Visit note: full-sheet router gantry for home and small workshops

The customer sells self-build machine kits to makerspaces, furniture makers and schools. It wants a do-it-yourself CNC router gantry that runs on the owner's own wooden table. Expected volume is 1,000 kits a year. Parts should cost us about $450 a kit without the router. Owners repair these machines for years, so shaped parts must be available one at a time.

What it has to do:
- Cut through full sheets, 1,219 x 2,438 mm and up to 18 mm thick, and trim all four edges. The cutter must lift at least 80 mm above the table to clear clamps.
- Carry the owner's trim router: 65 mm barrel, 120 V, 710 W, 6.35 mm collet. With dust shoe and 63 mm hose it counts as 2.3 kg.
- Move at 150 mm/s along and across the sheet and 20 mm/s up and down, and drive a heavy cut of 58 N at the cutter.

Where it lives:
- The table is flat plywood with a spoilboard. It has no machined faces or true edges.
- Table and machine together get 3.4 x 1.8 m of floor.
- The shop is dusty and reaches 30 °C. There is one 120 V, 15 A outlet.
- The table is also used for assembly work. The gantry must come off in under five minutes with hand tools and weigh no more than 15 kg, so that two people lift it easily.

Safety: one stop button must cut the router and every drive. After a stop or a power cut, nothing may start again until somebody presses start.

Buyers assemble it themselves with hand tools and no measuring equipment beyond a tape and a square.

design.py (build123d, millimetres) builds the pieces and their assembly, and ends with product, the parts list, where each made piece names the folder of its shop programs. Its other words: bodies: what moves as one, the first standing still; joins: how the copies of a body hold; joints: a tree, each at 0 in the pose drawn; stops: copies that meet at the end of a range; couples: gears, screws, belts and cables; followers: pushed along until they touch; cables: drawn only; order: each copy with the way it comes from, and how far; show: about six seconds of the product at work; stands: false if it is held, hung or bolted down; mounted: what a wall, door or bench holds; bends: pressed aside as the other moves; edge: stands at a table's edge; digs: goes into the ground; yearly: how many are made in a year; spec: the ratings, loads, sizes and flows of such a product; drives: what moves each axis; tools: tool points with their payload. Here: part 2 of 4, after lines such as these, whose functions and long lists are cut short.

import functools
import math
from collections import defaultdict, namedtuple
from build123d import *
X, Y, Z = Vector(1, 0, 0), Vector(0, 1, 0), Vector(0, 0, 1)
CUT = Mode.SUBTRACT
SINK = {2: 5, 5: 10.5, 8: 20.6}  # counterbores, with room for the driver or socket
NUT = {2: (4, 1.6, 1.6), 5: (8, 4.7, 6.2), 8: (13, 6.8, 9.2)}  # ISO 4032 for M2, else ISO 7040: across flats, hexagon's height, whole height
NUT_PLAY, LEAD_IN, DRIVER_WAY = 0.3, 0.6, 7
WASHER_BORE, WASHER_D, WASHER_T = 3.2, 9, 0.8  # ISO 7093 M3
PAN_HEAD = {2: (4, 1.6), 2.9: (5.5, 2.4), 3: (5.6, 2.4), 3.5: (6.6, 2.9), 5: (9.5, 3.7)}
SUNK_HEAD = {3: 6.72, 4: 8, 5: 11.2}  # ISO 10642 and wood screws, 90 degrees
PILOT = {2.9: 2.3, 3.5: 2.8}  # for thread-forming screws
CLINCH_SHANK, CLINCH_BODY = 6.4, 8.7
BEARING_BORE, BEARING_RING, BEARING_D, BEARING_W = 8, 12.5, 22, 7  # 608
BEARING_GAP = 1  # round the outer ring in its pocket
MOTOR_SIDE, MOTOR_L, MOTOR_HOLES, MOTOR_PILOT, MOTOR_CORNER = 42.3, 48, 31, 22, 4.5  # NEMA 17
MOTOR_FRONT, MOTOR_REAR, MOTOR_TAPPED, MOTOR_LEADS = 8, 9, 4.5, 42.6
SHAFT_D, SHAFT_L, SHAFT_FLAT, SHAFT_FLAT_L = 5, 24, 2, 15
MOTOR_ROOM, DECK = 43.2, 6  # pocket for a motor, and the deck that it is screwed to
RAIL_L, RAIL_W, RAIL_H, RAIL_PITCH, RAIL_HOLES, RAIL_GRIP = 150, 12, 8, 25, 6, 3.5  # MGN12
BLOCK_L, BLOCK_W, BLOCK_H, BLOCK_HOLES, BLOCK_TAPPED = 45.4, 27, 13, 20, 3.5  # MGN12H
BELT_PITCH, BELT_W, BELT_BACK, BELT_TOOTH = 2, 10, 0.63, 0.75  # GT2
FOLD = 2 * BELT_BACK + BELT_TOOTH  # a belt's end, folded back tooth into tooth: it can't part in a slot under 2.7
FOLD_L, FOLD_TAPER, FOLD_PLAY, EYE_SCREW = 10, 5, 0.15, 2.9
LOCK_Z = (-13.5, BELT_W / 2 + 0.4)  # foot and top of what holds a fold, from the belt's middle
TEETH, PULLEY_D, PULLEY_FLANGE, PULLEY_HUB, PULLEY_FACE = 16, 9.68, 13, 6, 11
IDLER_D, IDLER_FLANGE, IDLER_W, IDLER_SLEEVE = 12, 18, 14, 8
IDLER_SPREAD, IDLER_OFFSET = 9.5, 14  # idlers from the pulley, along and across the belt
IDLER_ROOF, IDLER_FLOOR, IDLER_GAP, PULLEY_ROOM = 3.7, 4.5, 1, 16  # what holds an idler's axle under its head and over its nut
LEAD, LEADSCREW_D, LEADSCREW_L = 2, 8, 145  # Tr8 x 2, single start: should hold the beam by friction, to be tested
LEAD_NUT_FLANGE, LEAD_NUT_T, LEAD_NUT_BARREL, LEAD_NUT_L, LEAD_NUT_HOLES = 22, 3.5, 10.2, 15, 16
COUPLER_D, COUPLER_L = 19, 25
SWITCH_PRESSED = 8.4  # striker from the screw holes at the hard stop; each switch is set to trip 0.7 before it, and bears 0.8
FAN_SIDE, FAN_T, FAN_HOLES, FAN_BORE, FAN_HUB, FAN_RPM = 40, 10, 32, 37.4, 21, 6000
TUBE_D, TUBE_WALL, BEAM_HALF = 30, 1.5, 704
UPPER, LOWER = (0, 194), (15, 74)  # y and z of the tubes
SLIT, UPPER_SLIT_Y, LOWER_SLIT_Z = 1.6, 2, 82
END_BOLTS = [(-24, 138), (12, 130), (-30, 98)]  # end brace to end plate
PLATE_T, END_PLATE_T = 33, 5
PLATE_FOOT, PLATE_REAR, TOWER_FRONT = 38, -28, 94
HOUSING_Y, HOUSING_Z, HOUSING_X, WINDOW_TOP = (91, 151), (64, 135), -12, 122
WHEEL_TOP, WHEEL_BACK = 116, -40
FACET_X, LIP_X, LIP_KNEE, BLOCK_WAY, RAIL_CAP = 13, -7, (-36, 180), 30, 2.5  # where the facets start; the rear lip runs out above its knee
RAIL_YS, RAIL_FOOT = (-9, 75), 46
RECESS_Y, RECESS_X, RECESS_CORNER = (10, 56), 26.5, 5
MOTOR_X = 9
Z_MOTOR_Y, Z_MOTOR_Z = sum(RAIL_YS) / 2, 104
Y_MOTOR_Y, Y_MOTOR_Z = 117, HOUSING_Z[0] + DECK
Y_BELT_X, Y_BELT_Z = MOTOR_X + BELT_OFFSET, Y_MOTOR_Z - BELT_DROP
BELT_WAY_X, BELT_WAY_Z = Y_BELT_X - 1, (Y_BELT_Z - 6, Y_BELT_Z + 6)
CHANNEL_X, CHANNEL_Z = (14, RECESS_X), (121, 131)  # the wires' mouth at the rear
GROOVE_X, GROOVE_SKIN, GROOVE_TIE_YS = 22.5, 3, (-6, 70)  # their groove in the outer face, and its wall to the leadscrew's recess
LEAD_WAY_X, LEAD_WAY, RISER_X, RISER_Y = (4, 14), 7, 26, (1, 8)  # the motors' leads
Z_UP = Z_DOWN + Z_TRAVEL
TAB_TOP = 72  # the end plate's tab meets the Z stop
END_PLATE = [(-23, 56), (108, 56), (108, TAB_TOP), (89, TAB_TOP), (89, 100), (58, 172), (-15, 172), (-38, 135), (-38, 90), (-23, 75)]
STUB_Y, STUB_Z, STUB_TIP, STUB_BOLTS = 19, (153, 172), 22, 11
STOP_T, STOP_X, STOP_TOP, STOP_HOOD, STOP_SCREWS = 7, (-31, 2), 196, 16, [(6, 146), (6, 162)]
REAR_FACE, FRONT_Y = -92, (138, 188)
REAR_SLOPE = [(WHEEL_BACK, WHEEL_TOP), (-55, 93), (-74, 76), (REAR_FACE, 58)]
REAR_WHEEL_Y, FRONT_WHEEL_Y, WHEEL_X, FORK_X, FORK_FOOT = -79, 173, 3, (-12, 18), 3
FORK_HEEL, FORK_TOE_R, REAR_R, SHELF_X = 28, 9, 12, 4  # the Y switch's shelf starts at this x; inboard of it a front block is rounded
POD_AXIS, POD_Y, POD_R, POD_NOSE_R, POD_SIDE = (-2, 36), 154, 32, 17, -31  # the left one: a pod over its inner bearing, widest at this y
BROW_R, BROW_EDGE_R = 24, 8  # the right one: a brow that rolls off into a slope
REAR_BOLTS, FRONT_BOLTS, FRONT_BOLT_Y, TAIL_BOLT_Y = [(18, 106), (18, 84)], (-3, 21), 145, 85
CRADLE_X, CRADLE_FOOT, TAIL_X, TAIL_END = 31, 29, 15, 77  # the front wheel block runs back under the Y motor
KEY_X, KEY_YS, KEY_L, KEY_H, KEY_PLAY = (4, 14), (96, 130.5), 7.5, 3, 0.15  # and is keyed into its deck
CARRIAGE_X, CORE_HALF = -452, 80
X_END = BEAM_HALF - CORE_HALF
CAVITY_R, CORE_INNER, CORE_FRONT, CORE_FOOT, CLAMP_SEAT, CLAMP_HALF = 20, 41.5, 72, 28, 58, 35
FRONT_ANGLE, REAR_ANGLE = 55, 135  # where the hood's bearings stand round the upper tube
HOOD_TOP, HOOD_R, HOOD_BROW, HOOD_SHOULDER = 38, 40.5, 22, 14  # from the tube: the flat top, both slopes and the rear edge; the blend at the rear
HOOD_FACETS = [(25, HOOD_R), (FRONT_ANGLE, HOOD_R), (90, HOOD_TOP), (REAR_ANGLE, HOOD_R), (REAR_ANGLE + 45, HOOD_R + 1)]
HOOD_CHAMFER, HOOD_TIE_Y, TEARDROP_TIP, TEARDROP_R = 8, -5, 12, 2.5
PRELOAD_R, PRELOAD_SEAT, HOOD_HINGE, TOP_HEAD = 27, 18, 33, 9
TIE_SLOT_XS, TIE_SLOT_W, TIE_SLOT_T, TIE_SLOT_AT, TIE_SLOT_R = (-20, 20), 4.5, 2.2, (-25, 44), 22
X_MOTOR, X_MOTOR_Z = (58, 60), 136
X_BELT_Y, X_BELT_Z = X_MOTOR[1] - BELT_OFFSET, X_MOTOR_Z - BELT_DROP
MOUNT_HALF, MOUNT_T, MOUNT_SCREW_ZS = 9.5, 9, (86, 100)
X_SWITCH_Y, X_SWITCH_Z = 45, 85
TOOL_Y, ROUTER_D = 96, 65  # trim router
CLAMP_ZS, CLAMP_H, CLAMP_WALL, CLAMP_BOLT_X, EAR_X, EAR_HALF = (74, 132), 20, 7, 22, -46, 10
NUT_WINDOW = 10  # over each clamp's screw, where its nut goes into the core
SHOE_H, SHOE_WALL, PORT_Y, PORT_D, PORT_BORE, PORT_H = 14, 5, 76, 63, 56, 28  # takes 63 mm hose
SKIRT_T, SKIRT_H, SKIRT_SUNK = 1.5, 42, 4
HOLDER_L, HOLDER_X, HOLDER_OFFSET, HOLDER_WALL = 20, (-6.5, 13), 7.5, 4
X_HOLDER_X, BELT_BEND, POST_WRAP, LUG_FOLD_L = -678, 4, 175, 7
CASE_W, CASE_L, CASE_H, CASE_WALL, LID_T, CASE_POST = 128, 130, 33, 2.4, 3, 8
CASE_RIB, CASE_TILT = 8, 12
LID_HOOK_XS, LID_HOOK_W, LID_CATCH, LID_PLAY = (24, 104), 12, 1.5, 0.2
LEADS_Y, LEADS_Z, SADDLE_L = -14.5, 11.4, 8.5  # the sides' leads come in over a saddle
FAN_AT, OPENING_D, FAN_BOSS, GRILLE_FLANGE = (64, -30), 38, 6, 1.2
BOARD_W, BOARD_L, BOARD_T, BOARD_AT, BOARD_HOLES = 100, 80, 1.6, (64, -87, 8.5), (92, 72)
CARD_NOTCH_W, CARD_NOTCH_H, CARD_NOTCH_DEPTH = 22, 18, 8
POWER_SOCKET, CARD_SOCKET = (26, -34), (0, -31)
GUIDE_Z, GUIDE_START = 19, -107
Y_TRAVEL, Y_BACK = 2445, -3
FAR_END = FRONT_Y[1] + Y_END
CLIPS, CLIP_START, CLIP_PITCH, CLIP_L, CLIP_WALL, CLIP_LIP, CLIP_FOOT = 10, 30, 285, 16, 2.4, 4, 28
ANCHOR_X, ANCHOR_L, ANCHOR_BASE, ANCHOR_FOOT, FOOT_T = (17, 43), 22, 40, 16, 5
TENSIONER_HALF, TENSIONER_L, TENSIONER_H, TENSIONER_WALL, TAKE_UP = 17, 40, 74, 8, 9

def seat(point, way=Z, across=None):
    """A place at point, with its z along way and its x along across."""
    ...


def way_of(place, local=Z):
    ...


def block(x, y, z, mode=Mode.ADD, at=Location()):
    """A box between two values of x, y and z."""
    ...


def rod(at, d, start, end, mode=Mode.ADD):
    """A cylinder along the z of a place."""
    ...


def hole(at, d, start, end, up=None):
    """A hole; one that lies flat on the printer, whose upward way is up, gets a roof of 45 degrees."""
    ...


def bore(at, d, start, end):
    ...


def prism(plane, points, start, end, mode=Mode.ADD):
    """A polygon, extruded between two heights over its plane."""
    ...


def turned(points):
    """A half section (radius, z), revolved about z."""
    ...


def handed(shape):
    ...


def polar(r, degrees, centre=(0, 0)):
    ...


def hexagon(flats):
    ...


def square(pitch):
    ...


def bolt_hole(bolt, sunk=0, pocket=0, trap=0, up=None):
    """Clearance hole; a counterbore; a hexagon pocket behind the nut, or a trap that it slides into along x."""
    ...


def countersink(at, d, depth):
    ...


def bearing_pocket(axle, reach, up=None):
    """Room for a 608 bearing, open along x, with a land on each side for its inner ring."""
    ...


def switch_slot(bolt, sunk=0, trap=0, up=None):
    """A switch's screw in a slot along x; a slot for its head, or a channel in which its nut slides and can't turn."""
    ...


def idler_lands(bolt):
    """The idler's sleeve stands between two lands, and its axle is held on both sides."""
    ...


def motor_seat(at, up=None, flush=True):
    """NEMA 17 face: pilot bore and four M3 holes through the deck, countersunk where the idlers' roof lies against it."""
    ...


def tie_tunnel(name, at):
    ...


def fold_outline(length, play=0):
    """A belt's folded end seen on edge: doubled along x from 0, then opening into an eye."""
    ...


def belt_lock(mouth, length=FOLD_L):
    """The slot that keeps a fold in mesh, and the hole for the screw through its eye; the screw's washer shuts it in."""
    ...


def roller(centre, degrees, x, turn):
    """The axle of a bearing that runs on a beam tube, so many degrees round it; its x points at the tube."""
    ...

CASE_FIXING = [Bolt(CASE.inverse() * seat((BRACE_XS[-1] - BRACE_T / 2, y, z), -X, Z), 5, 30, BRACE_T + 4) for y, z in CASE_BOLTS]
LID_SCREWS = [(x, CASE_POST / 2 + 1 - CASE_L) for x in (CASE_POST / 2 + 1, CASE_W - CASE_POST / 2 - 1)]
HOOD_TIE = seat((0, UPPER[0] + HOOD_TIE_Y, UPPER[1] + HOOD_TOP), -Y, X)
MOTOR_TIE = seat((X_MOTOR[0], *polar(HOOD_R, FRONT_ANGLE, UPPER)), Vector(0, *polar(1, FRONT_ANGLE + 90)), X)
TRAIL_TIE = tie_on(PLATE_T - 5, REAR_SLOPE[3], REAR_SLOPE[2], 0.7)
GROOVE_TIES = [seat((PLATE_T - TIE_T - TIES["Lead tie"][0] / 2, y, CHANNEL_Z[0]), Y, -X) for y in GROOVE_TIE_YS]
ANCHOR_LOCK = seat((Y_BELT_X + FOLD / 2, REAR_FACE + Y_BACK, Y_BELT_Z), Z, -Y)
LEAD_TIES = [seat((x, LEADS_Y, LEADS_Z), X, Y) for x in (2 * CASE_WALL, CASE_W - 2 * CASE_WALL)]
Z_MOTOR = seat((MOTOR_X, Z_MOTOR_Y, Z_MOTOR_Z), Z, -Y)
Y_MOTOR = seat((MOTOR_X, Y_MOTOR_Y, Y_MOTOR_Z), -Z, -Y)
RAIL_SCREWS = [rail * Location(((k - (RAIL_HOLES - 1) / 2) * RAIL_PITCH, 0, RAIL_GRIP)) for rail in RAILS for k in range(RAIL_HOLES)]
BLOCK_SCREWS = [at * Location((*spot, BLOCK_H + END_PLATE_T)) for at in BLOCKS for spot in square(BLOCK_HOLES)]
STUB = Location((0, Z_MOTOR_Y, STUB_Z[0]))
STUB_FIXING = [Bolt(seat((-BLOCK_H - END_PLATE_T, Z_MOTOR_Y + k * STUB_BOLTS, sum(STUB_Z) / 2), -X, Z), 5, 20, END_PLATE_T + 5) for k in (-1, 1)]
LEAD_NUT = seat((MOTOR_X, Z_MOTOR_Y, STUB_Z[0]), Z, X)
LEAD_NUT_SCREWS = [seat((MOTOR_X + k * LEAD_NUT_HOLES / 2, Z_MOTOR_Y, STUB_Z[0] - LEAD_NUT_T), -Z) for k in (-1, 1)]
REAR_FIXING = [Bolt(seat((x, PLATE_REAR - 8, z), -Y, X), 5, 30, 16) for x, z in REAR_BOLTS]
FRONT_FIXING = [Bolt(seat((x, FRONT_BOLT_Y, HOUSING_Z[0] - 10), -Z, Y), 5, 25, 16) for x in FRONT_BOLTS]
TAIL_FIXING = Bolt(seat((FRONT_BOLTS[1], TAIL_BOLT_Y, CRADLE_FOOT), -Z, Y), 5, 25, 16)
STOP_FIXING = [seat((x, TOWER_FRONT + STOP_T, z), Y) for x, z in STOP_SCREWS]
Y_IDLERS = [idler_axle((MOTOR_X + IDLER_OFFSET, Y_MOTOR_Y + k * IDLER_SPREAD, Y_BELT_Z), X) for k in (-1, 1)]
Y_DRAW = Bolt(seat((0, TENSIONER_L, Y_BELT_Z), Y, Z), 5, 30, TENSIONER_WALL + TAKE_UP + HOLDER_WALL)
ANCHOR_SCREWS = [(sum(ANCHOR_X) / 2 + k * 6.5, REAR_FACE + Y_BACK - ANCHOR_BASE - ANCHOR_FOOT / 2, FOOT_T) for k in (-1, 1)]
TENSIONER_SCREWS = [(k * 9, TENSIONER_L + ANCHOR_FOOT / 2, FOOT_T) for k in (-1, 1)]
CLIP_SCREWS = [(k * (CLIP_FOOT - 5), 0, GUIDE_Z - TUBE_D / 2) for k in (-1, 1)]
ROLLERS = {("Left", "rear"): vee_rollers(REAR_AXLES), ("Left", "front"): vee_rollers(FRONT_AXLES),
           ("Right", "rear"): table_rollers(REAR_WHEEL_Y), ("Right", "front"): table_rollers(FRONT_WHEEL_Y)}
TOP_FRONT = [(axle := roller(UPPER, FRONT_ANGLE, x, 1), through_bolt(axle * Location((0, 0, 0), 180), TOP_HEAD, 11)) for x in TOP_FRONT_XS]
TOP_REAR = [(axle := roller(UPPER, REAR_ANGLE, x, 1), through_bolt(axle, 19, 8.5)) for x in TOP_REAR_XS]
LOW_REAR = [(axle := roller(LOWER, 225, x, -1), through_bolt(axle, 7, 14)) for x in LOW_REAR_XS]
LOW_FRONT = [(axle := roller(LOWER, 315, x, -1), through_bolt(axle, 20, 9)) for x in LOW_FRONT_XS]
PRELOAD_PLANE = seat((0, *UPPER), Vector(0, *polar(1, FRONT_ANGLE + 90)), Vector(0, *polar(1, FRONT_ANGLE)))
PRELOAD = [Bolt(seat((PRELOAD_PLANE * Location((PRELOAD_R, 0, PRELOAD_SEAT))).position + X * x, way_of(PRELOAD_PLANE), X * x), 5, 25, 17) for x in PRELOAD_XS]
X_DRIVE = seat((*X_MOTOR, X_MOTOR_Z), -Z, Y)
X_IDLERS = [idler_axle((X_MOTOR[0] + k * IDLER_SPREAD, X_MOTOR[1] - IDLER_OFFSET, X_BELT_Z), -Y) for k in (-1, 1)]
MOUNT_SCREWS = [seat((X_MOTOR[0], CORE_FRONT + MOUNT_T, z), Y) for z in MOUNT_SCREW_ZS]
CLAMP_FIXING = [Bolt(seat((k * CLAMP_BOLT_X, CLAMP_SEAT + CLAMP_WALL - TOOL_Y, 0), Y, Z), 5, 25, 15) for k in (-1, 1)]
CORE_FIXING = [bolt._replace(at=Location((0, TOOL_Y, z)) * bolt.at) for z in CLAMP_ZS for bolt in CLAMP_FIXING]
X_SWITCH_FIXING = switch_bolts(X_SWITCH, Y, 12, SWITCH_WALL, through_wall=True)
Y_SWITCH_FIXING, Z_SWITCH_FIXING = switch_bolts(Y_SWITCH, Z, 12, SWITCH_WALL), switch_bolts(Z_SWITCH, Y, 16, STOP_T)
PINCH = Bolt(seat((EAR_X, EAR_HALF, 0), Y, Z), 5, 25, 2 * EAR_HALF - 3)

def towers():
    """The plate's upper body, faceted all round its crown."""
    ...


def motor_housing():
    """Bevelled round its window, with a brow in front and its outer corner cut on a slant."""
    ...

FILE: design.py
@functools.cache
def make_right_side_plate():
    """Two rail towers, the leadscrew's recess between them, and the Y motor's housing in front."""
    (near_y, far_y), corner = RECESS_Y, RECESS_CORNER
    recess = [(HOUSING_X, near_y), (RECESS_X - corner, near_y), (RECESS_X, near_y + corner), (RECESS_X, far_y - corner), (RECESS_X - corner, far_y), (HOUSING_X, far_y)]
    room, outer = MOTOR_ROOM / 2, MOTOR_X + MOTOR_ROOM / 2
    (front, back), (near, far), skin = CHANNEL_X, LEAD_WAY_X, RECESS_X + GROOVE_SKIN
    groove = [(front, 2 * WHEEL_BACK), (front, -20), (GROOVE_X, -11.5), (GROOVE_X, 6), (skin, 12), (skin, 56), (GROOVE_X, 62), (GROOVE_X, 80), (PLATE_T, 80), (PLATE_T, -14), (back, -20.5), (back, 2 * WHEEL_BACK)]
    z_lead, y_lead, drop = Z_MOTOR_Z - MOTOR_LEADS - 3.4, Y_MOTOR_Z + MOTOR_LEADS - 2.6, (FRONT_BOLT_Y - 4, FRONT_BOLT_Y + 3)
    z_room, y_room = (Z_MOTOR_Y - room, Z_MOTOR_Y + room), (Y_MOTOR_Y - room, Y_MOTOR_Y + room)
    with BuildPart() as part:
        add(towers())
        block((LIP_X, PLATE_T), (PLATE_REAR, TOWER_FRONT), (PLATE_FOOT, WHEEL_TOP))
        add(motor_housing())
        for y in RAIL_YS:
            way = (y - BLOCK_WAY / 2, y + BLOCK_WAY / 2)
            block((LIP_X, -RAIL_CAP), way, (RAIL_FOOT, 2 * RAIL_L), CUT)  # each block passes between two lips
            block((-RAIL_CAP, 0), way, (RAIL_FOOT, RAIL_FOOT + RAIL_L + 0.5), CUT)  # the rail's seat, under a low cap
        block((HOUSING_X, 0), (PLATE_REAR, TOWER_FRONT), (PLATE_FOOT, RAIL_FOOT))  # the blocks come down on this ledge
        prism(Plane.XY, recess, Z_MOTOR_Z + DECK, 2 * RAIL_L, CUT)
        block((HOUSING_X, 0), z_room, (Z_MOTOR_Z, Z_MOTOR_Z + DECK))
        block((HOUSING_X, outer), z_room, (PLATE_FOOT, Z_MOTOR_Z), CUT)
        block((0, PLATE_T), z_room, (PLATE_FOOT, BELT_WAY_Z[1]), CUT)
        motor_seat(Z_MOTOR, -X, flush=False)
        for k in (-1, 1):  # the driver's way to the outer motor screws
            hole(Z_MOTOR * Location((k * MOTOR_HOLES / 2, MOTOR_HOLES / 2)), DRIVER_WAY, DECK, RAIL_L)
        block((HOUSING_X, outer), y_room, (Y_MOTOR_Z, WINDOW_TOP), CUT)
        motor_seat(Y_MOTOR, -X)
        block((HOUSING_X, MOTOR_X), (Y_MOTOR_Y - 3, Y_MOTOR_Y + 3), (HOUSING_Z[0], Y_MOTOR_Z), CUT)  # lets the shaft in
        for y in KEY_YS:
            block((KEY_X[0] - KEY_PLAY, KEY_X[1] + KEY_PLAY), (y - KEY_PLAY, y + KEY_L + KEY_PLAY), (HOUSING_Z[0], HOUSING_Z[0] + KEY_H + 0.3), CUT)
        block((BELT_WAY_X, PLATE_T), (PLATE_REAR, TOWER_FRONT), BELT_WAY_Z, CUT)
        # The wires lie in a groove in the outer face, walled off from the coupler and tied down at both ends
        prism(Plane.XY, groove, *CHANNEL_Z, CUT)
        for at in GROOVE_TIES:
            tie_tunnel("Lead tie", at)
        # Each motor's lead has a way from the pocket's mouth, and a window that takes its plug out to the groove
        prism(Plane.XY, [(far, z_room[0]), (far, z_room[0] - LEAD_WAY), (1 + LEAD_WAY, z_room[0] - LEAD_WAY), (1, z_room[0])], PLATE_FOOT, z_lead + 10, CUT)
        prism(Plane.XZ, [(near, z_lead), (PLATE_T, z_lead), (PLATE_T, z_lead + 20), (RISER_X, z_lead + 20), (RISER_X - 10, z_lead + 10), (near, z_lead + 10)], -z_room[0], 1, CUT)
        block((RISER_X, PLATE_T), RISER_Y, (z_lead, CHANNEL_Z[0]), CUT)
        block((HOUSING_X, near), (y_room[0] - LEAD_WAY, y_room[0]), (y_lead, WINDOW_TOP), CUT)
        prism(Plane.XY, [(near, y_room[0]), (near, y_room[0] - LEAD_WAY), (far + 0.5, 78), (PLATE_T, 78), (PLATE_T, 87), (back, 93.5), (back, y_room[0])], y_lead, CHANNEL_Z[1], CUT)
        # Wire ways from both switches
        prism(Plane.XY, [(8, y_room[0]), (back, y_room[0]), (back, 110), (14, drop[0]), (8, drop[0])], WINDOW_TOP + 2, CHANNEL_Z[1], CUT)
        prism(Plane.YZ, [(drop[0], WINDOW_TOP + 2), (drop[1], WINDOW_TOP + 2), (drop[0], CHANNEL_Z[1])], 8, 14, CUT)
        prism(Plane.XY, [(14, drop[0]), (8, drop[0]), (4.5, sum(drop) / 2), (8, drop[1]), (14, drop[1])], HOUSING_Z[0], WINDOW_TOP + 2, CUT)
        prism(Plane.XZ, [(1, HOUSING_Z[0]), (14, HOUSING_Z[0]), (14, HOUSING_Z[0] + 7), (8, HOUSING_Z[0] + 7)], -HOUSING_Y[1], -drop[0], CUT)
        block(CHANNEL_X, (TOWER_FRONT + STOP_T - 1, TOWER_FRONT + STOP_T + 7), (CHANNEL_Z[1], HOUSING_Z[1]), CUT)
        hole(seat((0, X_BELT_Y + HOLDER_OFFSET, X_BELT_Z), X), 8, RECESS_X - 1, PLATE_T)  # reaches the X belt's draw screw
        for at in RAIL_SCREWS:
            hole(at, PILOT[2.9], 0, -14.5)
        for at in STOP_FIXING:
            hole(at, PILOT[3.5], 0, -20)
        for bolt in REAR_FIXING:
            bolt_hole(bolt, trap=PLATE_T, up=-X)
        for bolt in [*FRONT_FIXING, TAIL_FIXING]:
            bolt_hole(bolt, trap=10, up=-X)
    return part.part


def make_left_side_plate():
    return handed(make_right_side_plate())


KEEL_APEX = GUIDE_Z + (BEARING_W / 2 + BEARING_GAP) * math.sqrt(2)


def keel(end, ys, top):
    """A V astride the guide tube, with a bearing on each flank."""
    apex = KEEL_APEX
    inboard = [(LIP_X, top), (LIP_X, apex + 36), (-22, apex + 27), (-22, apex + 22), (0, apex)] if end == "rear" else [(SHELF_X, top), (SHELF_X, apex + SHELF_X)]
    with BuildPart() as part:
        prism(Plane.XZ, [(BELT_WAY_X, apex + BELT_WAY_X), (BELT_WAY_X, top), *inboard], -max(ys), -min(ys))
        hole(seat((0, 0, GUIDE_Z), Y), TUBE_D + 6, *ys)
        if end == "front":
            add(pod())
        for axle, _ in ROLLERS["Left", end]:
            with Locations(axle * Location((0, 0, -(BEARING_W + BEARING_GAP) / 2))):
                Cone(BEARING_RING / 2 + 0.5, BEARING_RING / 2 - 0.5, BEARING_GAP)
    return part.part


def fork(ys, wheel_y, top, inner):
    """A leg that tapers to the two cheeks of a bearing on the table."""
    heel = ys[0] if abs(ys[0] - wheel_y) > abs(ys[1] - wheel_y) else ys[1]
    toe, knee = sum(ys) - heel, wheel_y + math.copysign(BEARING_D / 2 + BEARING_GAP + 3, heel - wheel_y)
    with BuildPart() as part:
        prism(Plane.XZ, [(FORK_X[0], FORK_FOOT), (FORK_X[1], FORK_FOOT), (FORK_X[1], 22), (BELT_WAY_X, 36), (BELT_WAY_X, top), (inner, top), (inner, 50), (FORK_X[0], 44)], -max(ys), -min(ys))
        with BuildSketch(Plane.YZ) as leg:
            Polygon((toe, FORK_FOOT), (knee, FORK_FOOT), (heel, FORK_HEEL), (heel, top), (toe, top), align=None)
            fillet([corner for corner in leg.vertices().group_by(Axis.Y)[0] if corner.X < FRONT_Y[1] - 1], FORK_TOE_R)
        extrude(amount=PLATE_T, both=True, mode=Mode.INTERSECT)
    return part.part


def pod():
    """The inboard half of the left front block: a round nose with a cheek over the inner bearing."""
    (x, z), (rear, toe), top = POD_AXIS, FRONT_Y, HOUSING_Z[0]
    cheek = GUIDE_Z - BEARING_W / 2 * math.sqrt(2)
    with BuildPart() as part:
        with BuildSketch(Plane.YZ.offset(x)):
            with BuildLine():
                arc = ThreePointArc((2 * POD_Y - toe, z + POD_NOSE_R), (POD_Y, z + POD_R), (toe, z + POD_NOSE_R))
                Polyline(arc @ 1, (toe, z), (2 * POD_Y - toe, z), arc @ 0)
            make_face()
        revolve(axis=Axis((x, 0, z), Y))
        section = [(SHELF_X, KEEL_APEX + SHELF_X), (0, KEEL_APEX), (0, cheek), (POD_SIDE, cheek - POD_SIDE), (POD_SIDE, top), (SHELF_X, top)]
        prism(Plane.XZ, section, -toe, -rear, Mode.INTERSECT)
        hole(seat((0, 0, GUIDE_Z), Y), TUBE_D + 6, rear, toe)
        hole(ROLLERS["Left", "front"][1][0], BEARING_D + 2 * BEARING_GAP, -BEARING_W / 2 - BEARING_GAP, BEARING_W, -Y)
    return part.part


def brow_waste():
    """What the right front block loses inboard of the switch's shelf."""
    start, top = HOUSING_Y[1], HOUSING_Z[0]
    with BuildPart() as brow:
        with BuildSketch(Plane.YZ.offset(HOUSING_X)):
            with BuildLine():
                roll = JernArc((start, top), (1, 0), BROW_R, -45)
                slope = PolarLine(roll @ 1, 2 * BROW_R, -45)
                Polyline(slope @ 1, (start, (slope @ 1).Y), roll @ 0)
            make_face()
        extrude(amount=PLATE_T, dir=X)
        fillet([edge for edge in brow.faces().sort_by(Axis.X)[0].edges() if edge.center().Y > start + 1 and edge.center().Z > FORK_HEEL], BROW_EDGE_R)
    with BuildPart() as part:
        block((HOUSING_X, SHELF_X), (start, FRONT_Y[1]), (BEARING_D + 2, top))
        add(brow.part, mode=CUT)
    return part.part


def wheel_axles(side, end):
    for axle, bolt in ROLLERS[side, end]:
        if side == "Right":
            bearing_pocket(axle, BEARING_D)
            block((WHEEL_X - BEARING_W / 2 - BEARING_GAP, WHEEL_X + BEARING_W / 2 + BEARING_GAP), (axle.position.Y + math.copysign(8, axle.position.Y), axle.position.Y + math.copysign(20, axle.position.Y)), (0, BEARING_D + BEARING_GAP), CUT)
        bolt_hole(bolt, pocket=60, up=-Y)


def rear_wheel_block(side):
    ys = (REAR_FACE, PLATE_REAR)
    with BuildPart() as part:
        add(keel("rear", ys, WHEEL_TOP) if side == "Left" else fork(ys, REAR_WHEEL_Y, WHEEL_TOP, LIP_X))
        prism(Plane.XZ, [(BELT_WAY_X, BELT_WAY_Z[1]), (PLATE_T, BELT_WAY_Z[1] + 5), (PLATE_T, WHEEL_TOP), (BELT_WAY_X, WHEEL_TOP)], -ys[1], -ys[0])
        with BuildSketch(Plane.YZ) as back:
            Polygon(*REAR_SLOPE, (REAR_FACE, 0), (PLATE_REAR, 0), (PLATE_REAR, WHEEL_TOP), align=None)
            fillet([back.vertices().sort_by_distance(REAR_SLOPE[k])[0] for k in (1, 3)], REAR_R)
        extrude(amount=2 * PLATE_T, both=True, mode=Mode.INTERSECT)
        wheel_axles(side, "rear")
        for bolt in REAR_FIXING:
            bolt_hole(bolt, sunk=50)
        if side == "Right":
            tie_tunnel("Cord tie", TRAIL_TIE)  # holds the cords out over the table's edge
    return part.part


def cradle():
    """A beam under the Y motor's deck, clear of the guide tube: a wall, a roof and a floor round the pulley and both idlers."""
    top, rear, rise = HOUSING_Z[0], TOWER_FRONT + 0.3, PLATE_FOOT - CRADLE_FOOT
    toe, flare = FRONT_Y[0] + BELT_WAY_Z[1] - CRADLE_FOOT, CRADLE_X - BELT_WAY_X
    reach, half, funnel = IDLER_FLANGE / 2 + IDLER_GAP, IDLER_W / 2 + IDLER_GAP, polar(PULLEY_ROOM / 2, 225, (MOTOR_X, Y_MOTOR_Y))
    wall, end = MOTOR_X + IDLER_OFFSET - reach, Y_MOTOR_Y + IDLER_SPREAD + reach
    bay = [(CRADLE_X, rear), (CRADLE_X, end), (wall, end), (wall, Y_MOTOR_Y), funnel, (wall, sum(funnel) - wall), (wall, rear)]
    with BuildPart() as part:
        prism(Plane.XZ, [(HOUSING_X, PLATE_FOOT), (TAIL_X - rise, PLATE_FOOT), (TAIL_X, CRADLE_FOOT), (CRADLE_X, CRADLE_FOOT), (CRADLE_X, top), (HOUSING_X, top)], -toe, -rear)
        prism(Plane.YZ, [(FRONT_Y[0], CRADLE_FOOT), (toe, CRADLE_FOOT), (toe, BELT_WAY_Z[1])], HOUSING_X, CRADLE_X, CUT)
        prism(Plane.XY, [(CRADLE_X, FRONT_Y[0]), (CRADLE_X, toe), (BELT_WAY_X, toe), (BELT_WAY_X, FRONT_Y[0] + flare)], CRADLE_FOOT, top, CUT)
        block((TAIL_X, CRADLE_X), (TAIL_END, rear), (CRADLE_FOOT, PLATE_FOOT))  # a tail under the plate's foot, for the third screw
        for y in KEY_YS:
            prism(Plane.YZ, [(y, top), (y + KEY_L, top), (y + KEY_L - KEY_H, top + KEY_H), (y, top + KEY_H)], *KEY_X)
        chamfer(part.edges().group_by(Axis.Z)[-1].filter_by(Axis.Y), LEAD_IN)
        prism(Plane.XY, bay, Y_BELT_Z - half, Y_BELT_Z + half, CUT)
        block((BELT_WAY_X, CRADLE_X), (rear, toe), BELT_WAY_Z, CUT)
        hole(seat((MOTOR_X, Y_MOTOR_Y, 0)), PULLEY_ROOM, Y_BELT_Z - half, top, -Y)  # its wall leads the belt's end round the pulley
    return part.part


def front_wheel_block(side):
    top = HOUSING_Z[0]
    with BuildPart() as part:
        add(keel("front", FRONT_Y, top) if side == "Left" else fork(FRONT_Y, FRONT_WHEEL_Y, top, HOUSING_X))
        add(cradle())
        if side == "Right":
            add(brow_waste(), mode=CUT)
        for bolt in Y_IDLERS:
            idler_lands(bolt)
            bolt_hole(bolt, sunk=DECK, pocket=CRADLE_FOOT, up=-Y)
        wheel_axles(side, "front")
        for bolt in FRONT_FIXING:
            bolt_hole(bolt, sunk=top, up=-Y)
        bolt_hole(TAIL_FIXING, up=-Y)
        for bolt in Y_SWITCH_FIXING:
            switch_slot(bolt, trap=SWITCH_PRESSED, up=-Y)
    return part.part


def make_left_rear_wheel_block():
    return handed(rear_wheel_block("Left"))


def make_right_rear_wheel_block():
    return rear_wheel_block("Right")


def make_left_front_wheel_block():
    return handed(front_wheel_block("Left"))


def make_right_front_wheel_block():
    return front_wheel_block("Right")


def make_right_z_stop():
    """Ends the Z travel and carries its switch under a hood."""
    back, foot = (TOWER_FRONT, TOWER_FRONT + STOP_T), TAB_TOP + Z_UP
    wide, low = STOP_SCREWS[0][0] + 6, STOP_SCREWS[0][1] - 6
    with BuildPart() as part:
        block(STOP_X, (TOWER_FRONT, TOWER_FRONT + STOP_HOOD), (foot, STOP_TOP))
        fillet(part.edges().filter_by(Axis.Y).group_by(Axis.Z)[-1], 4)
        block(STOP_X, (back[1], TOWER_FRONT + STOP_HOOD), (foot, STOP_TOP - 5), CUT)
        prism(Plane.XZ, [(LIP_X, low), (wide, low), (wide, foot), (STOP_X[1], foot + 10), (LIP_X, foot)], -back[1], -back[0])
        for at in STOP_FIXING:
            hole(at, 3.8, 0, -STOP_T)
        for bolt in Z_SWITCH_FIXING:
            switch_slot(bolt)
    return part.part


def make_left_z_stop():
    return handed(make_right_z_stop())


DRAW_SCREW_HOLE = (X_BELT_Y + HOLDER_OFFSET, X_BELT_Z, 10)
END_PLATE_HOLES = [(y, z, CLINCH_SHANK) for y, z in END_BOLTS] + [DRAW_SCREW_HOLE]
END_PLATE_SUNK = [(at, 3) for at in BLOCK_SCREWS] + [(bolt.at, 5) for bolt in STUB_FIXING]
END_PLATE_CORNER = 3


def make_right_end_plate():
    """Joins the beam to two rail blocks; countersunk where the brace and the carriage come against it."""
    with BuildPart() as part:
        with BuildSketch(Plane.YZ.offset(-BLOCK_H)) as outline:
            Polygon(*END_PLATE, align=None)
            fillet(outline.vertices(), END_PLATE_CORNER)
            for y, z, d in END_PLATE_HOLES:
                with Locations((y, z)):
                    Circle(d / 2, mode=CUT)
        extrude(amount=END_PLATE_T, dir=-X)
        for at, d in END_PLATE_SUNK:
            countersink(at, d, END_PLATE_T)
    return part.part


def make_left_end_plate():
    return handed(make_right_end_plate())


def make_nut_stub():
    """Reaches from the end plate into the recess and rests on the lead nut's flange."""
    flank, own = [(-BLOCK_H, STUB_Y), (4, STUB_Y), (STUB_TIP, 8)], STUB.inverse()
    with BuildPart() as part:
        prism(Plane.XY, flank + [(x, -y) for x, y in flank[::-1]], 0, STUB_Z[1] - STUB_Z[0])
        chamfer(part.edges().filter_by(Axis.Z).group_by(Axis.X)[-1], 1.5)
        bore(own * LEAD_NUT, LEAD_NUT_BARREL + 0.3, 0, STUB_Z[1] - STUB_Z[0])
        for at in LEAD_NUT_SCREWS:
            hole(own * at, PILOT[2.9], 0, -14.5)
        for bolt in STUB_FIXING:
            bolt_hole(bolt._replace(at=own * bolt.at), trap=12)
    return part.part


# ================================================================ made pieces: carriage
def hood_corner(first, second):
    """Where two facets meet; each is the angle that it faces and its distance from the upper tube."""
    (a, near), (b, far) = first, second
    along = (far - near * math.cos(math.radians(b - a))) / math.sin(math.radians(b - a))
    return polar(along, a + 90, polar(near, a, UPPER))


def hood():
    """A flat top between two slopes, blended at the rear shoulder and bevelled at both ends."""
    facets = [(-90, HOOD_R), *HOOD_FACETS, (REAR_ANGLE + 90, HOOD_BROW), (-90, HOOD_R)]
    corners = [hood_corner(*pair) for pair in zip(facets, facets[1:])]
    with BuildPart() as part:
        with BuildSketch(Plane.YZ) as section:
            Polygon(*corners, align=None)
            fillet(section.vertices().sort_by_distance(hood_corner(*HOOD_FACETS[2:4]))[0], HOOD_SHOULDER)
        extrude(amount=CORE_HALF, both=True)
        chamfer([edge for edge in part.faces().filter_by(Axis.X).edges() if edge.center().Z > UPPER[1] and edge.center().Y < CAVITY_R + 8], HOOD_CHAMFER)
    return part.part


def teardrop(bolt):
    """The well of a hood's axle bolt: round for the socket, and drawn to a point toward the hood's front."""
    with BuildSketch(Plane(bolt.at)) as outline:
        with BuildLine():
            lean = math.degrees(math.acos((SINK[8] / 2 - TEARDROP_R) / TEARDROP_TIP))
            belly, tip = CenterArc((0, 0), SINK[8] / 2, lean, 360 - 2 * lean), CenterArc((TEARDROP_TIP, 0), TEARDROP_R, -lean, 2 * lean)
            Line(belly @ 0, tip @ 1)
            Line(belly @ 1, tip @ 0)
        make_face()
    extrude(outline.sketch, amount=HOOD_R, dir=way_of(bolt.at), mode=CUT)


@functools.cache
def make_core():
    """The carriage: a hood over the upper tube, a lip under the lower one, and the wall between them."""
    chin, cheek = roller(LOWER, 225, 0, -1), roller(UPPER, REAR_ANGLE, 0, 1)
    lip = [(p.Y, p.Z) for p in ((chin * Location((x, 0, z))).position for x, z in ((10, 7), (-14, 7), (-14, -23)))]
    brow = [(p.Y, p.Z) for p in ((cheek * Location((x, 0, HOOD_BROW))).position for x in (5.5, -25))]
    wall = [(CORE_FRONT - 10, CORE_FOOT), (CORE_FRONT, CORE_FOOT + 10), (CORE_FRONT, 150), (CLAMP_SEAT - 2, 192), hood_corner(HOOD_FACETS[0], (FRONT_ANGLE, HOOD_R - HOOD_CHAMFER)), UPPER,
            (CAVITY_R - 1, UPPER[1]), (27, 165), (CORE_INNER, 135), (CORE_INNER, 95), (37, 88), LOWER]
    left, right = X_MOTOR[0] - MOTOR_ROOM / 2, CORE_HALF
    floor, roof, deck = X_BELT_Z - IDLER_W / 2 - IDLER_GAP, X_BELT_Z + IDLER_W / 2 + IDLER_GAP, X_MOTOR_Z - DECK
    nose, bay = CORE_INNER - 3, X_MOTOR[1] + PULLEY_ROOM / 2
    with BuildPart() as part:
        add(hood())
        prism(Plane.YZ, [*brow, (-60, 140), (CORE_FRONT, 140), (CORE_FRONT, UPPER[1]), (0, UPPER[1] + 1)], -CORE_HALF, CORE_HALF, CUT)
        prism(Plane.YZ, [*wall, *lip[:2], (lip[2][0] + lip[2][1] - CORE_FOOT, CORE_FOOT)], -CORE_HALF, CORE_HALF)
        for centre in (UPPER, LOWER):
            hole(seat((0, *centre), X), 2 * CAVITY_R, -CORE_HALF, CORE_HALF)
        slope = CORE_FRONT - CLAMP_SEAT
        prism(Plane.XY, [(-CLAMP_HALF - 0.5, CLAMP_SEAT), (CLAMP_HALF + 0.5, CLAMP_SEAT), (CLAMP_HALF + 0.5 + slope, CORE_FRONT), (-CLAMP_HALF - 0.5 - slope, CORE_FRONT)], CORE_FOOT, UPPER[1], CUT)
        prism(Plane.XY, [(-30, CORE_INNER - 10), (26, CORE_INNER - 10), (26, CLAMP_SEAT - 3), (-8, CLAMP_SEAT - 3)], 186, 206)  # lug for a cable tie
        block((-8, 26), (CLAMP_SEAT - 9, CLAMP_SEAT - 6), (197, 203), CUT)
        block((left, right), (X_MOTOR[1] - MOTOR_ROOM / 2, CORE_FRONT), (deck, UPPER[1] + HOOD_R), CUT)
        block((left + 2, right), (CAVITY_R, CORE_INNER), (deck, X_MOTOR_Z + 10), CUT)
        prism(Plane.XY, [(left - 1, CORE_INNER), (left + 2, nose), (right, nose), (right, CORE_INNER)], X_SWITCH_Z + 10.5, deck)
        prism(Plane.XY, [(left - 1, CAVITY_R), (right, CAVITY_R), (right, bay), (left + 16, bay), (left + 2, bay - 14), (left + 2, CORE_INNER), (left - 1, CORE_INNER)], floor, roof, CUT)  # pulley and idlers
        hole(seat((*X_MOTOR, 0)), PULLEY_ROOM - 1, roof, deck, X)
        for bolt in X_IDLERS:
            idler_lands(bolt)
            bolt_hole(bolt, sunk=DECK, trap=12, up=X)
        end, deep = X_HOLDER_X + HOLDER_L + X_END + 1.5, X_BELT_Y + HOLDER_OFFSET - HOLDER_X[0] + 1
        relief = [(-CORE_HALF, CORE_INNER), (-CORE_HALF, deep), (end, deep), (end + deep - CORE_INNER, CORE_INNER)]
        prism(Plane.XY, relief, X_BELT_Z + LOCK_Z[0] - 1.5, X_BELT_Z + LOCK_Z[1] + 4.5, CUT)  # passes over the belt's tensioner
        block((left + 2, right), (LOWER[0], X_SWITCH_Y), (X_SWITCH_Z - 10.5, X_SWITCH_Z + 10.5), CUT)
        hole(seat((left + 6, 0, X_SWITCH_Z + 2), Y), 6, X_SWITCH_Y, CORE_FRONT, X)  # the switch's leads
        for bolt in X_SWITCH_FIXING:  # set from the front, where no tube hides them
            switch_slot(bolt, sunk=CORE_FRONT - X_SWITCH_Y, up=X)
        for at in MOUNT_SCREWS:
            hole(at, PILOT[3.5], 0, -20)
        for axle, bolt in TOP_FRONT + TOP_REAR + LOW_REAR + LOW_FRONT:
            bearing_pocket(axle, BEARING_D, X)
        for _, bolt in TOP_FRONT:
            bolt_hole(bolt, sunk=HOOD_R, trap=HOOD_R, up=X)
            teardrop(bolt)
        for _, bolt in TOP_REAR:  # their nuts go in from the tube's way
            bolt_hole(bolt, sunk=HOOD_R, trap=(TUBE_D + BEARING_D) / 2, up=X)
        for _, bolt in LOW_REAR:
            bolt_hole(bolt, pocket=60, up=X)
        for _, bolt in LOW_FRONT:
            bolt_hole(bolt, sunk=30, trap=BEARING_D, up=X)
        for _, bolt in LOW_FRONT + TOP_FRONT[1:]:  # where a trap opens aslant, its roof rises toward the mouth
            k, roof, tall = way_of(bolt.at, Y).X, (NUT[8][0] + NUT_PLAY) / 2, NUT[8][2] + NUT_PLAY
            prism(Plane(bolt.at), [(6, k * roof), (BEARING_D, k * roof), (BEARING_D, k * (roof + BEARING_D - 6))], -bolt.grip - tall, -bolt.grip, CUT)
        # The hood's rear half hinges on a web over a slit of its whole length; two screws draw its bearings onto the tube
        block((0, HOOD_HINGE), (-CORE_HALF, CORE_HALF), (TOP_HEAD, TOP_HEAD + SLIT), CUT, PRELOAD_PLANE)
        for bolt in PRELOAD:
            bolt_hole(bolt, sunk=20, trap=CORE_HALF, up=X)
        for x in TIE_SLOT_XS:  # two tunnels under the shoulder, for the dust hose's ties
            with BuildSketch(Plane.YZ.offset(x)):
                with Locations(Vector(UPPER) + Vector(TIE_SLOT_AT)):
                    Circle(TIE_SLOT_R + TIE_SLOT_T)
                    Circle(TIE_SLOT_R, mode=CUT)
            extrude(amount=TIE_SLOT_W / 2, both=True, mode=CUT)
        tie_tunnel("Harness tie", HOOD_TIE)
        tie_tunnel("Lead tie", MOTOR_TIE)
        for bolt in CORE_FIXING:
            flats, tall = (NUT[5][0] + NUT_PLAY) / 2, NUT[5][2] + NUT_PLAY
            bolt_hole(bolt, trap=CLAMP_H / 2, up=X)
            block((CLAMP_H / 2, CLAMP_H / 2 + NUT_WINDOW), (-flats, flats), (-bolt.grip - tall, 0), CUT, bolt.at)
    return part.part


def make_motor_mount():
    """Holds the X motor over the idlers."""
    half, (x, y), deck = MOTOR_SIDE / 2, X_MOTOR, X_MOTOR_Z - DECK
    with BuildPart() as part:
        block((x - half, x + half), (y - half, y + half), (deck, X_MOTOR_Z))
        chamfer(part.edges().filter_by(Axis.Z), MOTOR_CORNER)
        block((x - MOUNT_HALF, x + MOUNT_HALF), (CORE_FRONT, CORE_FRONT + MOUNT_T), (MOUNT_SCREW_ZS[0] - 7, deck))
        motor_seat(X_DRIVE)
        for at in MOUNT_SCREWS:
            hole(at, 3.8, 0, -MOUNT_T)
    return part.part


def pinch(height):
    """Two ears and the slit between them, round a 65 mm router barrel."""
    block((EAR_X - 7, -ROUTER_D / 2), (-EAR_HALF, EAR_HALF), (-height / 2, height / 2))
    bore(Location(), ROUTER_D, -height / 2, height / 2)
    block((EAR_X - 7, 0), (-1, 1), (-height / 2, height / 2), CUT)
    bolt_hole(PINCH, pocket=10)


def make_tool_clamp():
    with BuildPart() as part:
        with BuildSketch():
            Circle(ROUTER_D / 2 + CLAMP_WALL)
            with Locations((0, CLAMP_SEAT - TOOL_Y)):
                Rectangle(2 * CLAMP_HALF, 20, align=(Align.CENTER, Align.MIN))
                Rectangle(2 * CLAMP_HALF, 20, align=(Align.CENTER, Align.MAX), mode=CUT)
        extrude(amount=CLAMP_H / 2, both=True)
        pinch(CLAMP_H)
        for bolt in CLAMP_FIXING:  # with the router out, a driver reaches each screw through the ring's front
            bolt_hole(bolt, sunk=ROUTER_D / 2, up=Z)
            hole(bolt.at, DRIVER_WAY, 0, ROUTER_D + CLAMP_WALL, Z)
    return part.part


def shoe_band(outer, inner):
    with BuildSketch() as band:
        with Locations((0, PORT_Y / 2)):
            SlotCenterToCenter(PORT_Y, 2 * outer, rotation=90)
            if inner:
                SlotCenterToCenter(PORT_Y, 2 * inner, rotation=90, mode=CUT)
    return band.sketch


SKIRT_R = (ROUTER_D + SHOE_WALL + SKIRT_T) / 2


def make_dust_shoe():
    """Clamps on the router's nose and leads the chips to the hose."""
    with BuildPart() as part:
        extrude(shoe_band(ROUTER_D / 2 + SHOE_WALL, 0), amount=SHOE_H / 2, both=True)
        rod(seat((0, PORT_Y, 0)), PORT_D, 0, SHOE_H / 2 + PORT_H)
        chamfer(part.edges().group_by(Axis.Z)[-1], 1)
        hole(seat((0, PORT_Y, 0)), PORT_BORE, -SHOE_H, SHOE_H + PORT_H)
        pinch(SHOE_H)
        extrude(shoe_band(SKIRT_R + 0.1, SKIRT_R - SKIRT_T - 0.1).moved(Location((0, 0, -SHOE_H / 2))), amount=SKIRT_SUNK, mode=CUT)
    return part.part

# ================================================================ made pieces: controller
def lid_barb(play):
    """The lid's front edge lies under the upper tube, where no driver reaches: it hooks into the wall."""
    root = -CASE_WALL - LID_PLAY
    return [(root, -2.5), (root + LID_CATCH, -2.5 - LID_CATCH), (root + LID_CATCH, -4.5 - play), (root, -4.5 - LID_CATCH - play)]


def make_case():
    wall, (bx, by, bz) = CASE_WALL, BOARD_AT
    with BuildPart() as part:
        with BuildSketch():
            RectangleRounded(CASE_W, CASE_L, 3, align=(Align.MIN, Align.MAX))
        extrude(amount=CASE_H)
        block((wall, CASE_W - wall), (-wall, wall - CASE_L), (wall, CASE_H), CUT)
        for spot in LID_SCREWS:
            rod(Location(spot), CASE_POST, wall, CASE_H)
            hole(Location(spot), PILOT[2.9], CASE_H - 11, CASE_H)
        for dx, dy in square(1):
            spot = Location((bx + dx * BOARD_HOLES[0], by + dy * BOARD_HOLES[1]))
            rod(spot, 7, wall, bz)
            hole(spot, PILOT[2.9], 0, bz)
        block((-CASE_RIB, 0), (CASE_FIXING[1].at.position.Y - 8, -3), (0, CASE_H - 2))
        for bolt in CASE_FIXING:
            bolt_hole(bolt, pocket=CASE_RIB)
        for k, x, tie in zip((1, -1), (0, CASE_W), LEAD_TIES):  # a window and a saddle for each side's leads
            block((x - k * CASE_RIB, x + k * wall), (LEADS_Y - 4.5, LEADS_Y + 4.5), (LEADS_Z, LEADS_Z + 10), CUT)
            block((x + k * wall, x + k * SADDLE_L), (LEADS_Y - 7.5, LEADS_Y + 7.5), (wall, LEADS_Z))
            tie_tunnel("Lead tie", tie)
        for x in LID_HOOK_XS:
            prism(Plane.YZ, [(y + LID_PLAY, z + CASE_H) for y, z in lid_barb(LID_PLAY)], x - LID_HOOK_W / 2 - 0.5, x + LID_HOOK_W / 2 + 0.5, CUT)
        block((0, wall), (-91, -81), (CASE_H - 9, CASE_H), CUT)  # the carriage's leads
        block((bx + POWER_SOCKET[0] - 5, bx + POWER_SOCKET[0] + 5), (-CASE_L, wall - CASE_L), (bz + 3, bz + 11), CUT)  # the 24 V lead
        notch = [(CARD_NOTCH_W / 2, 0), (CARD_NOTCH_W / 2, CARD_NOTCH_H - 6), (CARD_NOTCH_W / 2 - 6, CARD_NOTCH_H)]  # finger and thumb reach the memory card
        prism(Plane.XZ, [(bx + x, z) for x, z in notch] + [(bx - x, z) for x, z in notch[::-1]], CASE_L - CARD_NOTCH_DEPTH, CASE_L, CUT)
        with Locations((bx, by - 10, 0)):  # air leaves under the board
            with GridLocations(8, 1, 9, 1):
                Box(3, 30, 2 * wall, mode=CUT)
    return part.part


def make_case_lid():
    fan = Location(FAN_AT)
    with BuildPart() as part:
        with BuildSketch():
            RectangleRounded(CASE_W, CASE_L, 3, align=(Align.MIN, Align.MAX))
        extrude(amount=LID_T)
        chamfer(part.edges().group_by(Axis.Z)[-1], 1.5)
        block((-FAN_SIDE / 2 - 2, FAN_SIDE / 2 + 2), (-FAN_SIDE / 2 - 2, FAN_SIDE / 2 + 2), (-FAN_BOSS, 0), at=fan)
        hole(fan, OPENING_D + 2, -FAN_BOSS, GRILLE_FLANGE - FAN_BOSS)
        block((-FAN_SIDE, 0), (-3.2, 3.2), (-FAN_BOSS, GRILLE_FLANGE - FAN_BOSS), CUT, fan)
        hole(fan, OPENING_D, -FAN_BOSS, LID_T)
        for spot in square(FAN_HOLES):
            hole(fan * Location(spot), PILOT[2.9], -FAN_BOSS, LID_T / 2)
        for spot in LID_SCREWS:
            hole(Location(spot), 3.2, 0, LID_T)
        barb = lid_barb(0)
        root, foot = barb[-1]
        for x in LID_HOOK_XS:
            prism(Plane.YZ, [(root, 0), *barb, (root - 3, foot), (root - 3, 0)], x - LID_HOOK_W / 2, x + LID_HOOK_W / 2)
    return part.part


def make_grille():
    """Fills the lid's opening; the fan's frame shuts its flange in."""
    top = FAN_BOSS + LID_T
    with BuildPart() as part:
        rod(Location(), OPENING_D - 0.4, 0, top)
        rod(Location(), OPENING_D + 1.6, 0, GRILLE_FLANGE)
        block((-FAN_SIDE / 2 - 2, 0), (-3, 3), (0, GRILLE_FLANGE))  # key
        with BuildSketch():
            with Locations(*[spot for spot in HexLocations(2.2, 9, 9) if spot.position.length < OPENING_D / 2 - 3]):
                RegularPolygon(1.6, 6, major_radius=False)
        extrude(amount=top, mode=CUT)
    return part.part


def make_controller_board():
    with BuildPart() as part:
        with BuildSketch():
            Rectangle(BOARD_W, BOARD_L)
            with GridLocations(*BOARD_HOLES, 2, 2):
                Circle(1.6, mode=CUT)
        extrude(amount=BOARD_T)
    return part.part


# ================================================================ made pieces: on the table
def make_guide_clip():
    foot = GUIDE_Z - TUBE_D / 2
    with BuildPart() as part:
        with BuildSketch(Plane.XZ):
            with Locations((0, GUIDE_Z)):
                Circle(TUBE_D / 2 + CLIP_WALL)
            Rectangle(2 * CLIP_FOOT, GUIDE_Z + CLIP_LIP, align=(Align.CENTER, Align.MIN), mode=Mode.INTERSECT)
            Rectangle(2 * CLIP_FOOT, foot, align=(Align.CENTER, Align.MIN))
            with Locations((0, GUIDE_Z)):
                Circle(TUBE_D / 2, mode=CUT)
            Polygon((0, GUIDE_Z - 11), (20, GUIDE_Z + 9.2), (-20, GUIDE_Z + 9.2), align=None, mode=CUT)  # lead-in
        extrude(amount=CLIP_L / 2, both=True)
        for spot in CLIP_SCREWS:
            countersink(Location(spot), 4, foot)
    return part.part


def make_right_belt_anchor():
    """Locks the folded near end of a Y belt, and stops the gantry."""
    face, top = REAR_FACE + Y_BACK, Y_BELT_Z + LOCK_Z[1]
    heel, end = face - ANCHOR_BASE, face - ANCHOR_BASE - ANCHOR_FOOT
    with BuildPart() as part:
        prism(Plane.YZ, [(face, 0), (face, top), (face - ANCHOR_L, top), (heel, FOOT_T), (end, FOOT_T), (end, 0)], *ANCHOR_X)
        chamfer(part.edges().group_by(Axis.Z)[-1].filter_by(Axis.Y), 2)
        belt_lock(ANCHOR_LOCK)
        for spot in ANCHOR_SCREWS:
            countersink(Location(spot), 4, FOOT_T)
    return part.part


def make_left_belt_anchor():
    return handed(make_right_belt_anchor())


def make_belt_tensioner():
    """Guides a belt holder; its face works the Y switch and stops the gantry."""
    half, way = TENSIONER_HALF, HOLDER_X[1] + 0.3
    floor, roof = Y_BELT_Z + LOCK_Z[0], Y_BELT_Z + LOCK_Z[1] + 4
    with BuildPart() as part:
        prism(Plane.YZ, [(0, 0), (TENSIONER_L + ANCHOR_FOOT, 0), (TENSIONER_L + ANCHOR_FOOT, FOOT_T), (TENSIONER_L, FOOT_T), (TENSIONER_L, roof), (10, roof), (6, TENSIONER_H), (0, TENSIONER_H)], -half, half)
        block((-way, way), (0, TENSIONER_L - TENSIONER_WALL), (floor, roof), CUT)
        bolt_hole(Y_DRAW)
        for spot in TENSIONER_SCREWS:
            countersink(Location(spot), 4, FOOT_T)
    return part.part


# ================================================================ bought pieces
def pan_screw(d, length, pointed=False):
    """ISO 7045, or a thread-forming screw with the same head."""
    (head, high), r = PAN_HEAD[d], d / 2
    tip, cone = (0.1 * d, 0.8 * d) if pointed else (0.38 * d, 0.12 * d)
    with BuildPart() as part:
        turned([(0, -length), (tip, -length), (r, cone - length), (r, 0), (head / 2, 0), (head / 2, 0.45 * high), (0.3 * head, high), (0, high)])
        for turn in (0, 90):
            block((-0.25 * head, 0.25 * head), (-0.1 * d, 0.1 * d), (0.4 * high, high), CUT, Location((0, 0, 0), (0, 0, turn)))
    return part.part


def sunk_screw(d, length):
    """ISO 10642."""
    head, r = SUNK_HEAD[d] / 2, d / 2
    with BuildPart() as part:
        turned([(0, -length), (0.4 * d, -length), (r, 0.1 * d - length), (r, r - head), (head, 0), (0, 0)])
        prism(Plane.XY, hexagon({3: 2, 5: 3}[d]), -0.44 * d, 0, CUT)
    return part.part


def hexagon_head(flats, high):
    corner, bevel = flats / math.sqrt(3), 0.06 * flats
    with BuildPart() as part:
        turned([(0, 0), (flats / 2 - 0.01, 0), (corner + 0.01, bevel), (corner + 0.01, high - bevel), (flats / 2 - 0.01, high), (0, high)])
        prism(Plane.XY, hexagon(flats), 0, high, Mode.INTERSECT)
    return part.part


def make_axle_bolt():
    with BuildPart() as part:
        turned([(0, -40), (3.4, -40), (4, -39.4), (4, 0), (0, 0)])
        add(hexagon_head(13, 5.3))
    return part.part


def lock_nut(d):
    flats, high, whole = NUT[d]
    with BuildPart() as part:
        turned([(0, high), (0.47 * flats, high), (0.4 * flats, whole), (0, whole)])
        add(hexagon_head(flats, high))
        hole(Location(), d, 0, whole)
    return part.part


def make_switch_nut():
    with BuildPart() as part:
        add(hexagon_head(*NUT[2][:2]))
        hole(Location(), 2, 0, NUT[2][1])
    return part.part


def make_belt_washer():
    with BuildPart() as part:
        rod(Location(), WASHER_D, 0, WASHER_T)
        hole(Location(), WASHER_BORE, 0, WASHER_T)
    return part.part


def make_clinch_nut():
    with BuildPart() as part:
        turned([(2.5, -0.9), (CLINCH_SHANK / 2, -0.9), (CLINCH_SHANK / 2, 0), (CLINCH_BODY / 2, 0), (CLINCH_BODY / 2, 2), (2.5, 2)])
    return part.part


def make_bearing_inner_ring():
    with BuildPart() as part:
        rod(Location(), BEARING_RING, 0, BEARING_W)
        hole(Location(), BEARING_BORE, 0, BEARING_W)
    return part.part


def make_bearing_outer_ring():
    with BuildPart() as part:
        rod(Location(), BEARING_D, 0, BEARING_W)
        chamfer(part.edges().filter_by(GeomType.CIRCLE), 0.3)
        hole(Location(), BEARING_RING + 0.1, 0, BEARING_W)
        for z in ((0, 0.3), (BEARING_W - 0.3, BEARING_W)):  # the seals lie a little deeper
            hole(Location(), BEARING_D - 3, *z)
    return part.part


def motor_length(top, bottom):
    with BuildPart() as part:
        block((-MOTOR_SIDE / 2, MOTOR_SIDE / 2), (-MOTOR_SIDE / 2, MOTOR_SIDE / 2), (bottom, top))
        chamfer(part.edges().filter_by(Axis.Z), MOTOR_CORNER)
    return part.part


def make_stepper_caps():
    """The face lies on z = 0; the leads leave at +x."""
    with BuildPart() as part:
        add(motor_length(0, -MOTOR_FRONT))
        add(motor_length(MOTOR_REAR - MOTOR_L, -MOTOR_L))
        rod(Location(), MOTOR_PILOT, 0, 2)
        hole(Location(), SHAFT_D + 0.2, 1 - MOTOR_FRONT, 2)
        hole(Location(), 9, -MOTOR_L, 1.5 - MOTOR_L)
        for spot in square(MOTOR_HOLES):
            hole(Location(spot), 3, -MOTOR_TAPPED, 0)
            hole(Location(spot), 5.6, -MOTOR_L, 1.2 - MOTOR_L)
        block((MOTOR_SIDE / 2 - 2, MOTOR_SIDE / 2), (-3.2, 3.2), (-MOTOR_LEADS - 1.8, 1.8 - MOTOR_LEADS), CUT)
    return part.part


def make_stepper_stator():
    return motor_length(-MOTOR_FRONT, MOTOR_REAR - MOTOR_L)


def make_stepper_shaft():
    with BuildPart() as part:
        rod(Location(), SHAFT_D, 1.2 - MOTOR_FRONT, SHAFT_L)
        chamfer(part.edges().group_by(Axis.Z)[-1], 0.3)
        block((SHAFT_FLAT, SHAFT_D), (-SHAFT_D, SHAFT_D), (SHAFT_L - SHAFT_FLAT_L, SHAFT_L), CUT)
    return part.part


# Set screws: where the tip bears, which way the screw stands, its thread and its length
PULLEY_SCREWS = [(seat((SHAFT_FLAT, 0, PULLEY_HUB / 2), X), 3, 4), (seat((0, SHAFT_D / 2, PULLEY_HUB / 2), Y), 3, 4)]
COUPLER_SCREWS = [(seat((r, 0, z), X), 4, 5) for r, z in ((SHAFT_FLAT, 4), (LEADSCREW_D / 2, COUPLER_L - 4))]
COUPLER_SCREWS += [(seat((0, r, z), Y), 4, 5) for r, z in ((SHAFT_D / 2, 4), (LEADSCREW_D / 2, COUPLER_L - 4))]


def set_screw(d, length):
    """ISO 4026."""
    with BuildPart() as part:
        turned([(0, -length), (0.38 * d, -length), (d / 2, 0.12 * d - length), (d / 2, 0), (0, 0)])
        prism(Plane.XY, hexagon(d / 2), -0.39 * length, 0, CUT)
    return part.part


def make_pulley():
    low, high = PULLEY_HUB + 1, PULLEY_HUB + 1 + PULLEY_FACE
    with BuildPart() as part:
        with BuildSketch(Plane.XY.offset(low)):
            Circle(PULLEY_D / 2)
            with PolarLocations(PULLEY_D / 2, TEETH):
                Polygon((0.3, 0.7), (-BELT_TOOTH - 0.05, 0.42), (-BELT_TOOTH - 0.05, -0.42), (0.3, -0.7), align=None, mode=CUT)
        extrude(amount=PULLEY_FACE)
        rod(Location(), PULLEY_FLANGE, 0, low)
        rod(Location(), PULLEY_FLANGE, high, high + 1)
        hole(Location(), SHAFT_D, 0, high + 1)
        for at, d, length in PULLEY_SCREWS:
            hole(at, d, -1, length + 2)
    return part.part


def make_idler_wheel():
    r, rim, face, bore = IDLER_D / 2, IDLER_FLANGE / 2, PULLEY_FACE / 2, IDLER_SLEEVE / 2 + 0.05
    half = [(bore, IDLER_W / 2 - 0.4), (rim, IDLER_W / 2 - 0.4), (rim, face), (r, face)]
    with BuildPart() as part:
        turned(half + [(x, -z) for x, z in half[::-1]])
    return part.part


def make_idler_sleeve():
    with BuildPart() as part:
        rod(Location(), IDLER_SLEEVE, -IDLER_W / 2, IDLER_W / 2)
        hole(Location(), 5, -IDLER_W / 2, IDLER_W / 2)
    return part.part


X_BELT_START, Y_BELT_START = X_HOLDER_X + HOLDER_L, REAR_FACE + Y_BACK
Y_HOLDER_Y = FAR_END + TENSIONER_L - TENSIONER_WALL - TAKE_UP
X_BELT_L, Y_BELT_L = BEAM_HALF - BELT_BEND - X_BELT_START, Y_HOLDER_Y - HOLDER_L - Y_BELT_START
BELT_EXTRA = 45 + 2 * 40  # what a belt is cut longer than its run: its turn round the pulley, and two folds


def belt(length, mouth, fold_length):
    """A run along x from 0, its back on y = 0 and its teeth toward +y, and a fold at each end."""
    with BuildSketch() as outline:
        Rectangle(length, BELT_BACK + BELT_TOOTH, align=(Align.MIN, Align.MIN))
        for at, doubled in ((Location((0, FOLD / 2, 0), 180), FOLD_L), (mouth, fold_length)):
            add(fold_outline(doubled).moved(at))
            with Locations(at * Location((doubled + FOLD_TAPER, 0))):
                Circle(EYE_SCREW / 2 + 0.05, mode=CUT)
    return outline.sketch


def make_y_belt():
    """A belt is one length."""
    with BuildPart() as part:
        extrude(belt(Y_BELT_L, Location((Y_BELT_L, FOLD / 2, 0)), FOLD_L), amount=BELT_W / 2, both=True)
    return part.part
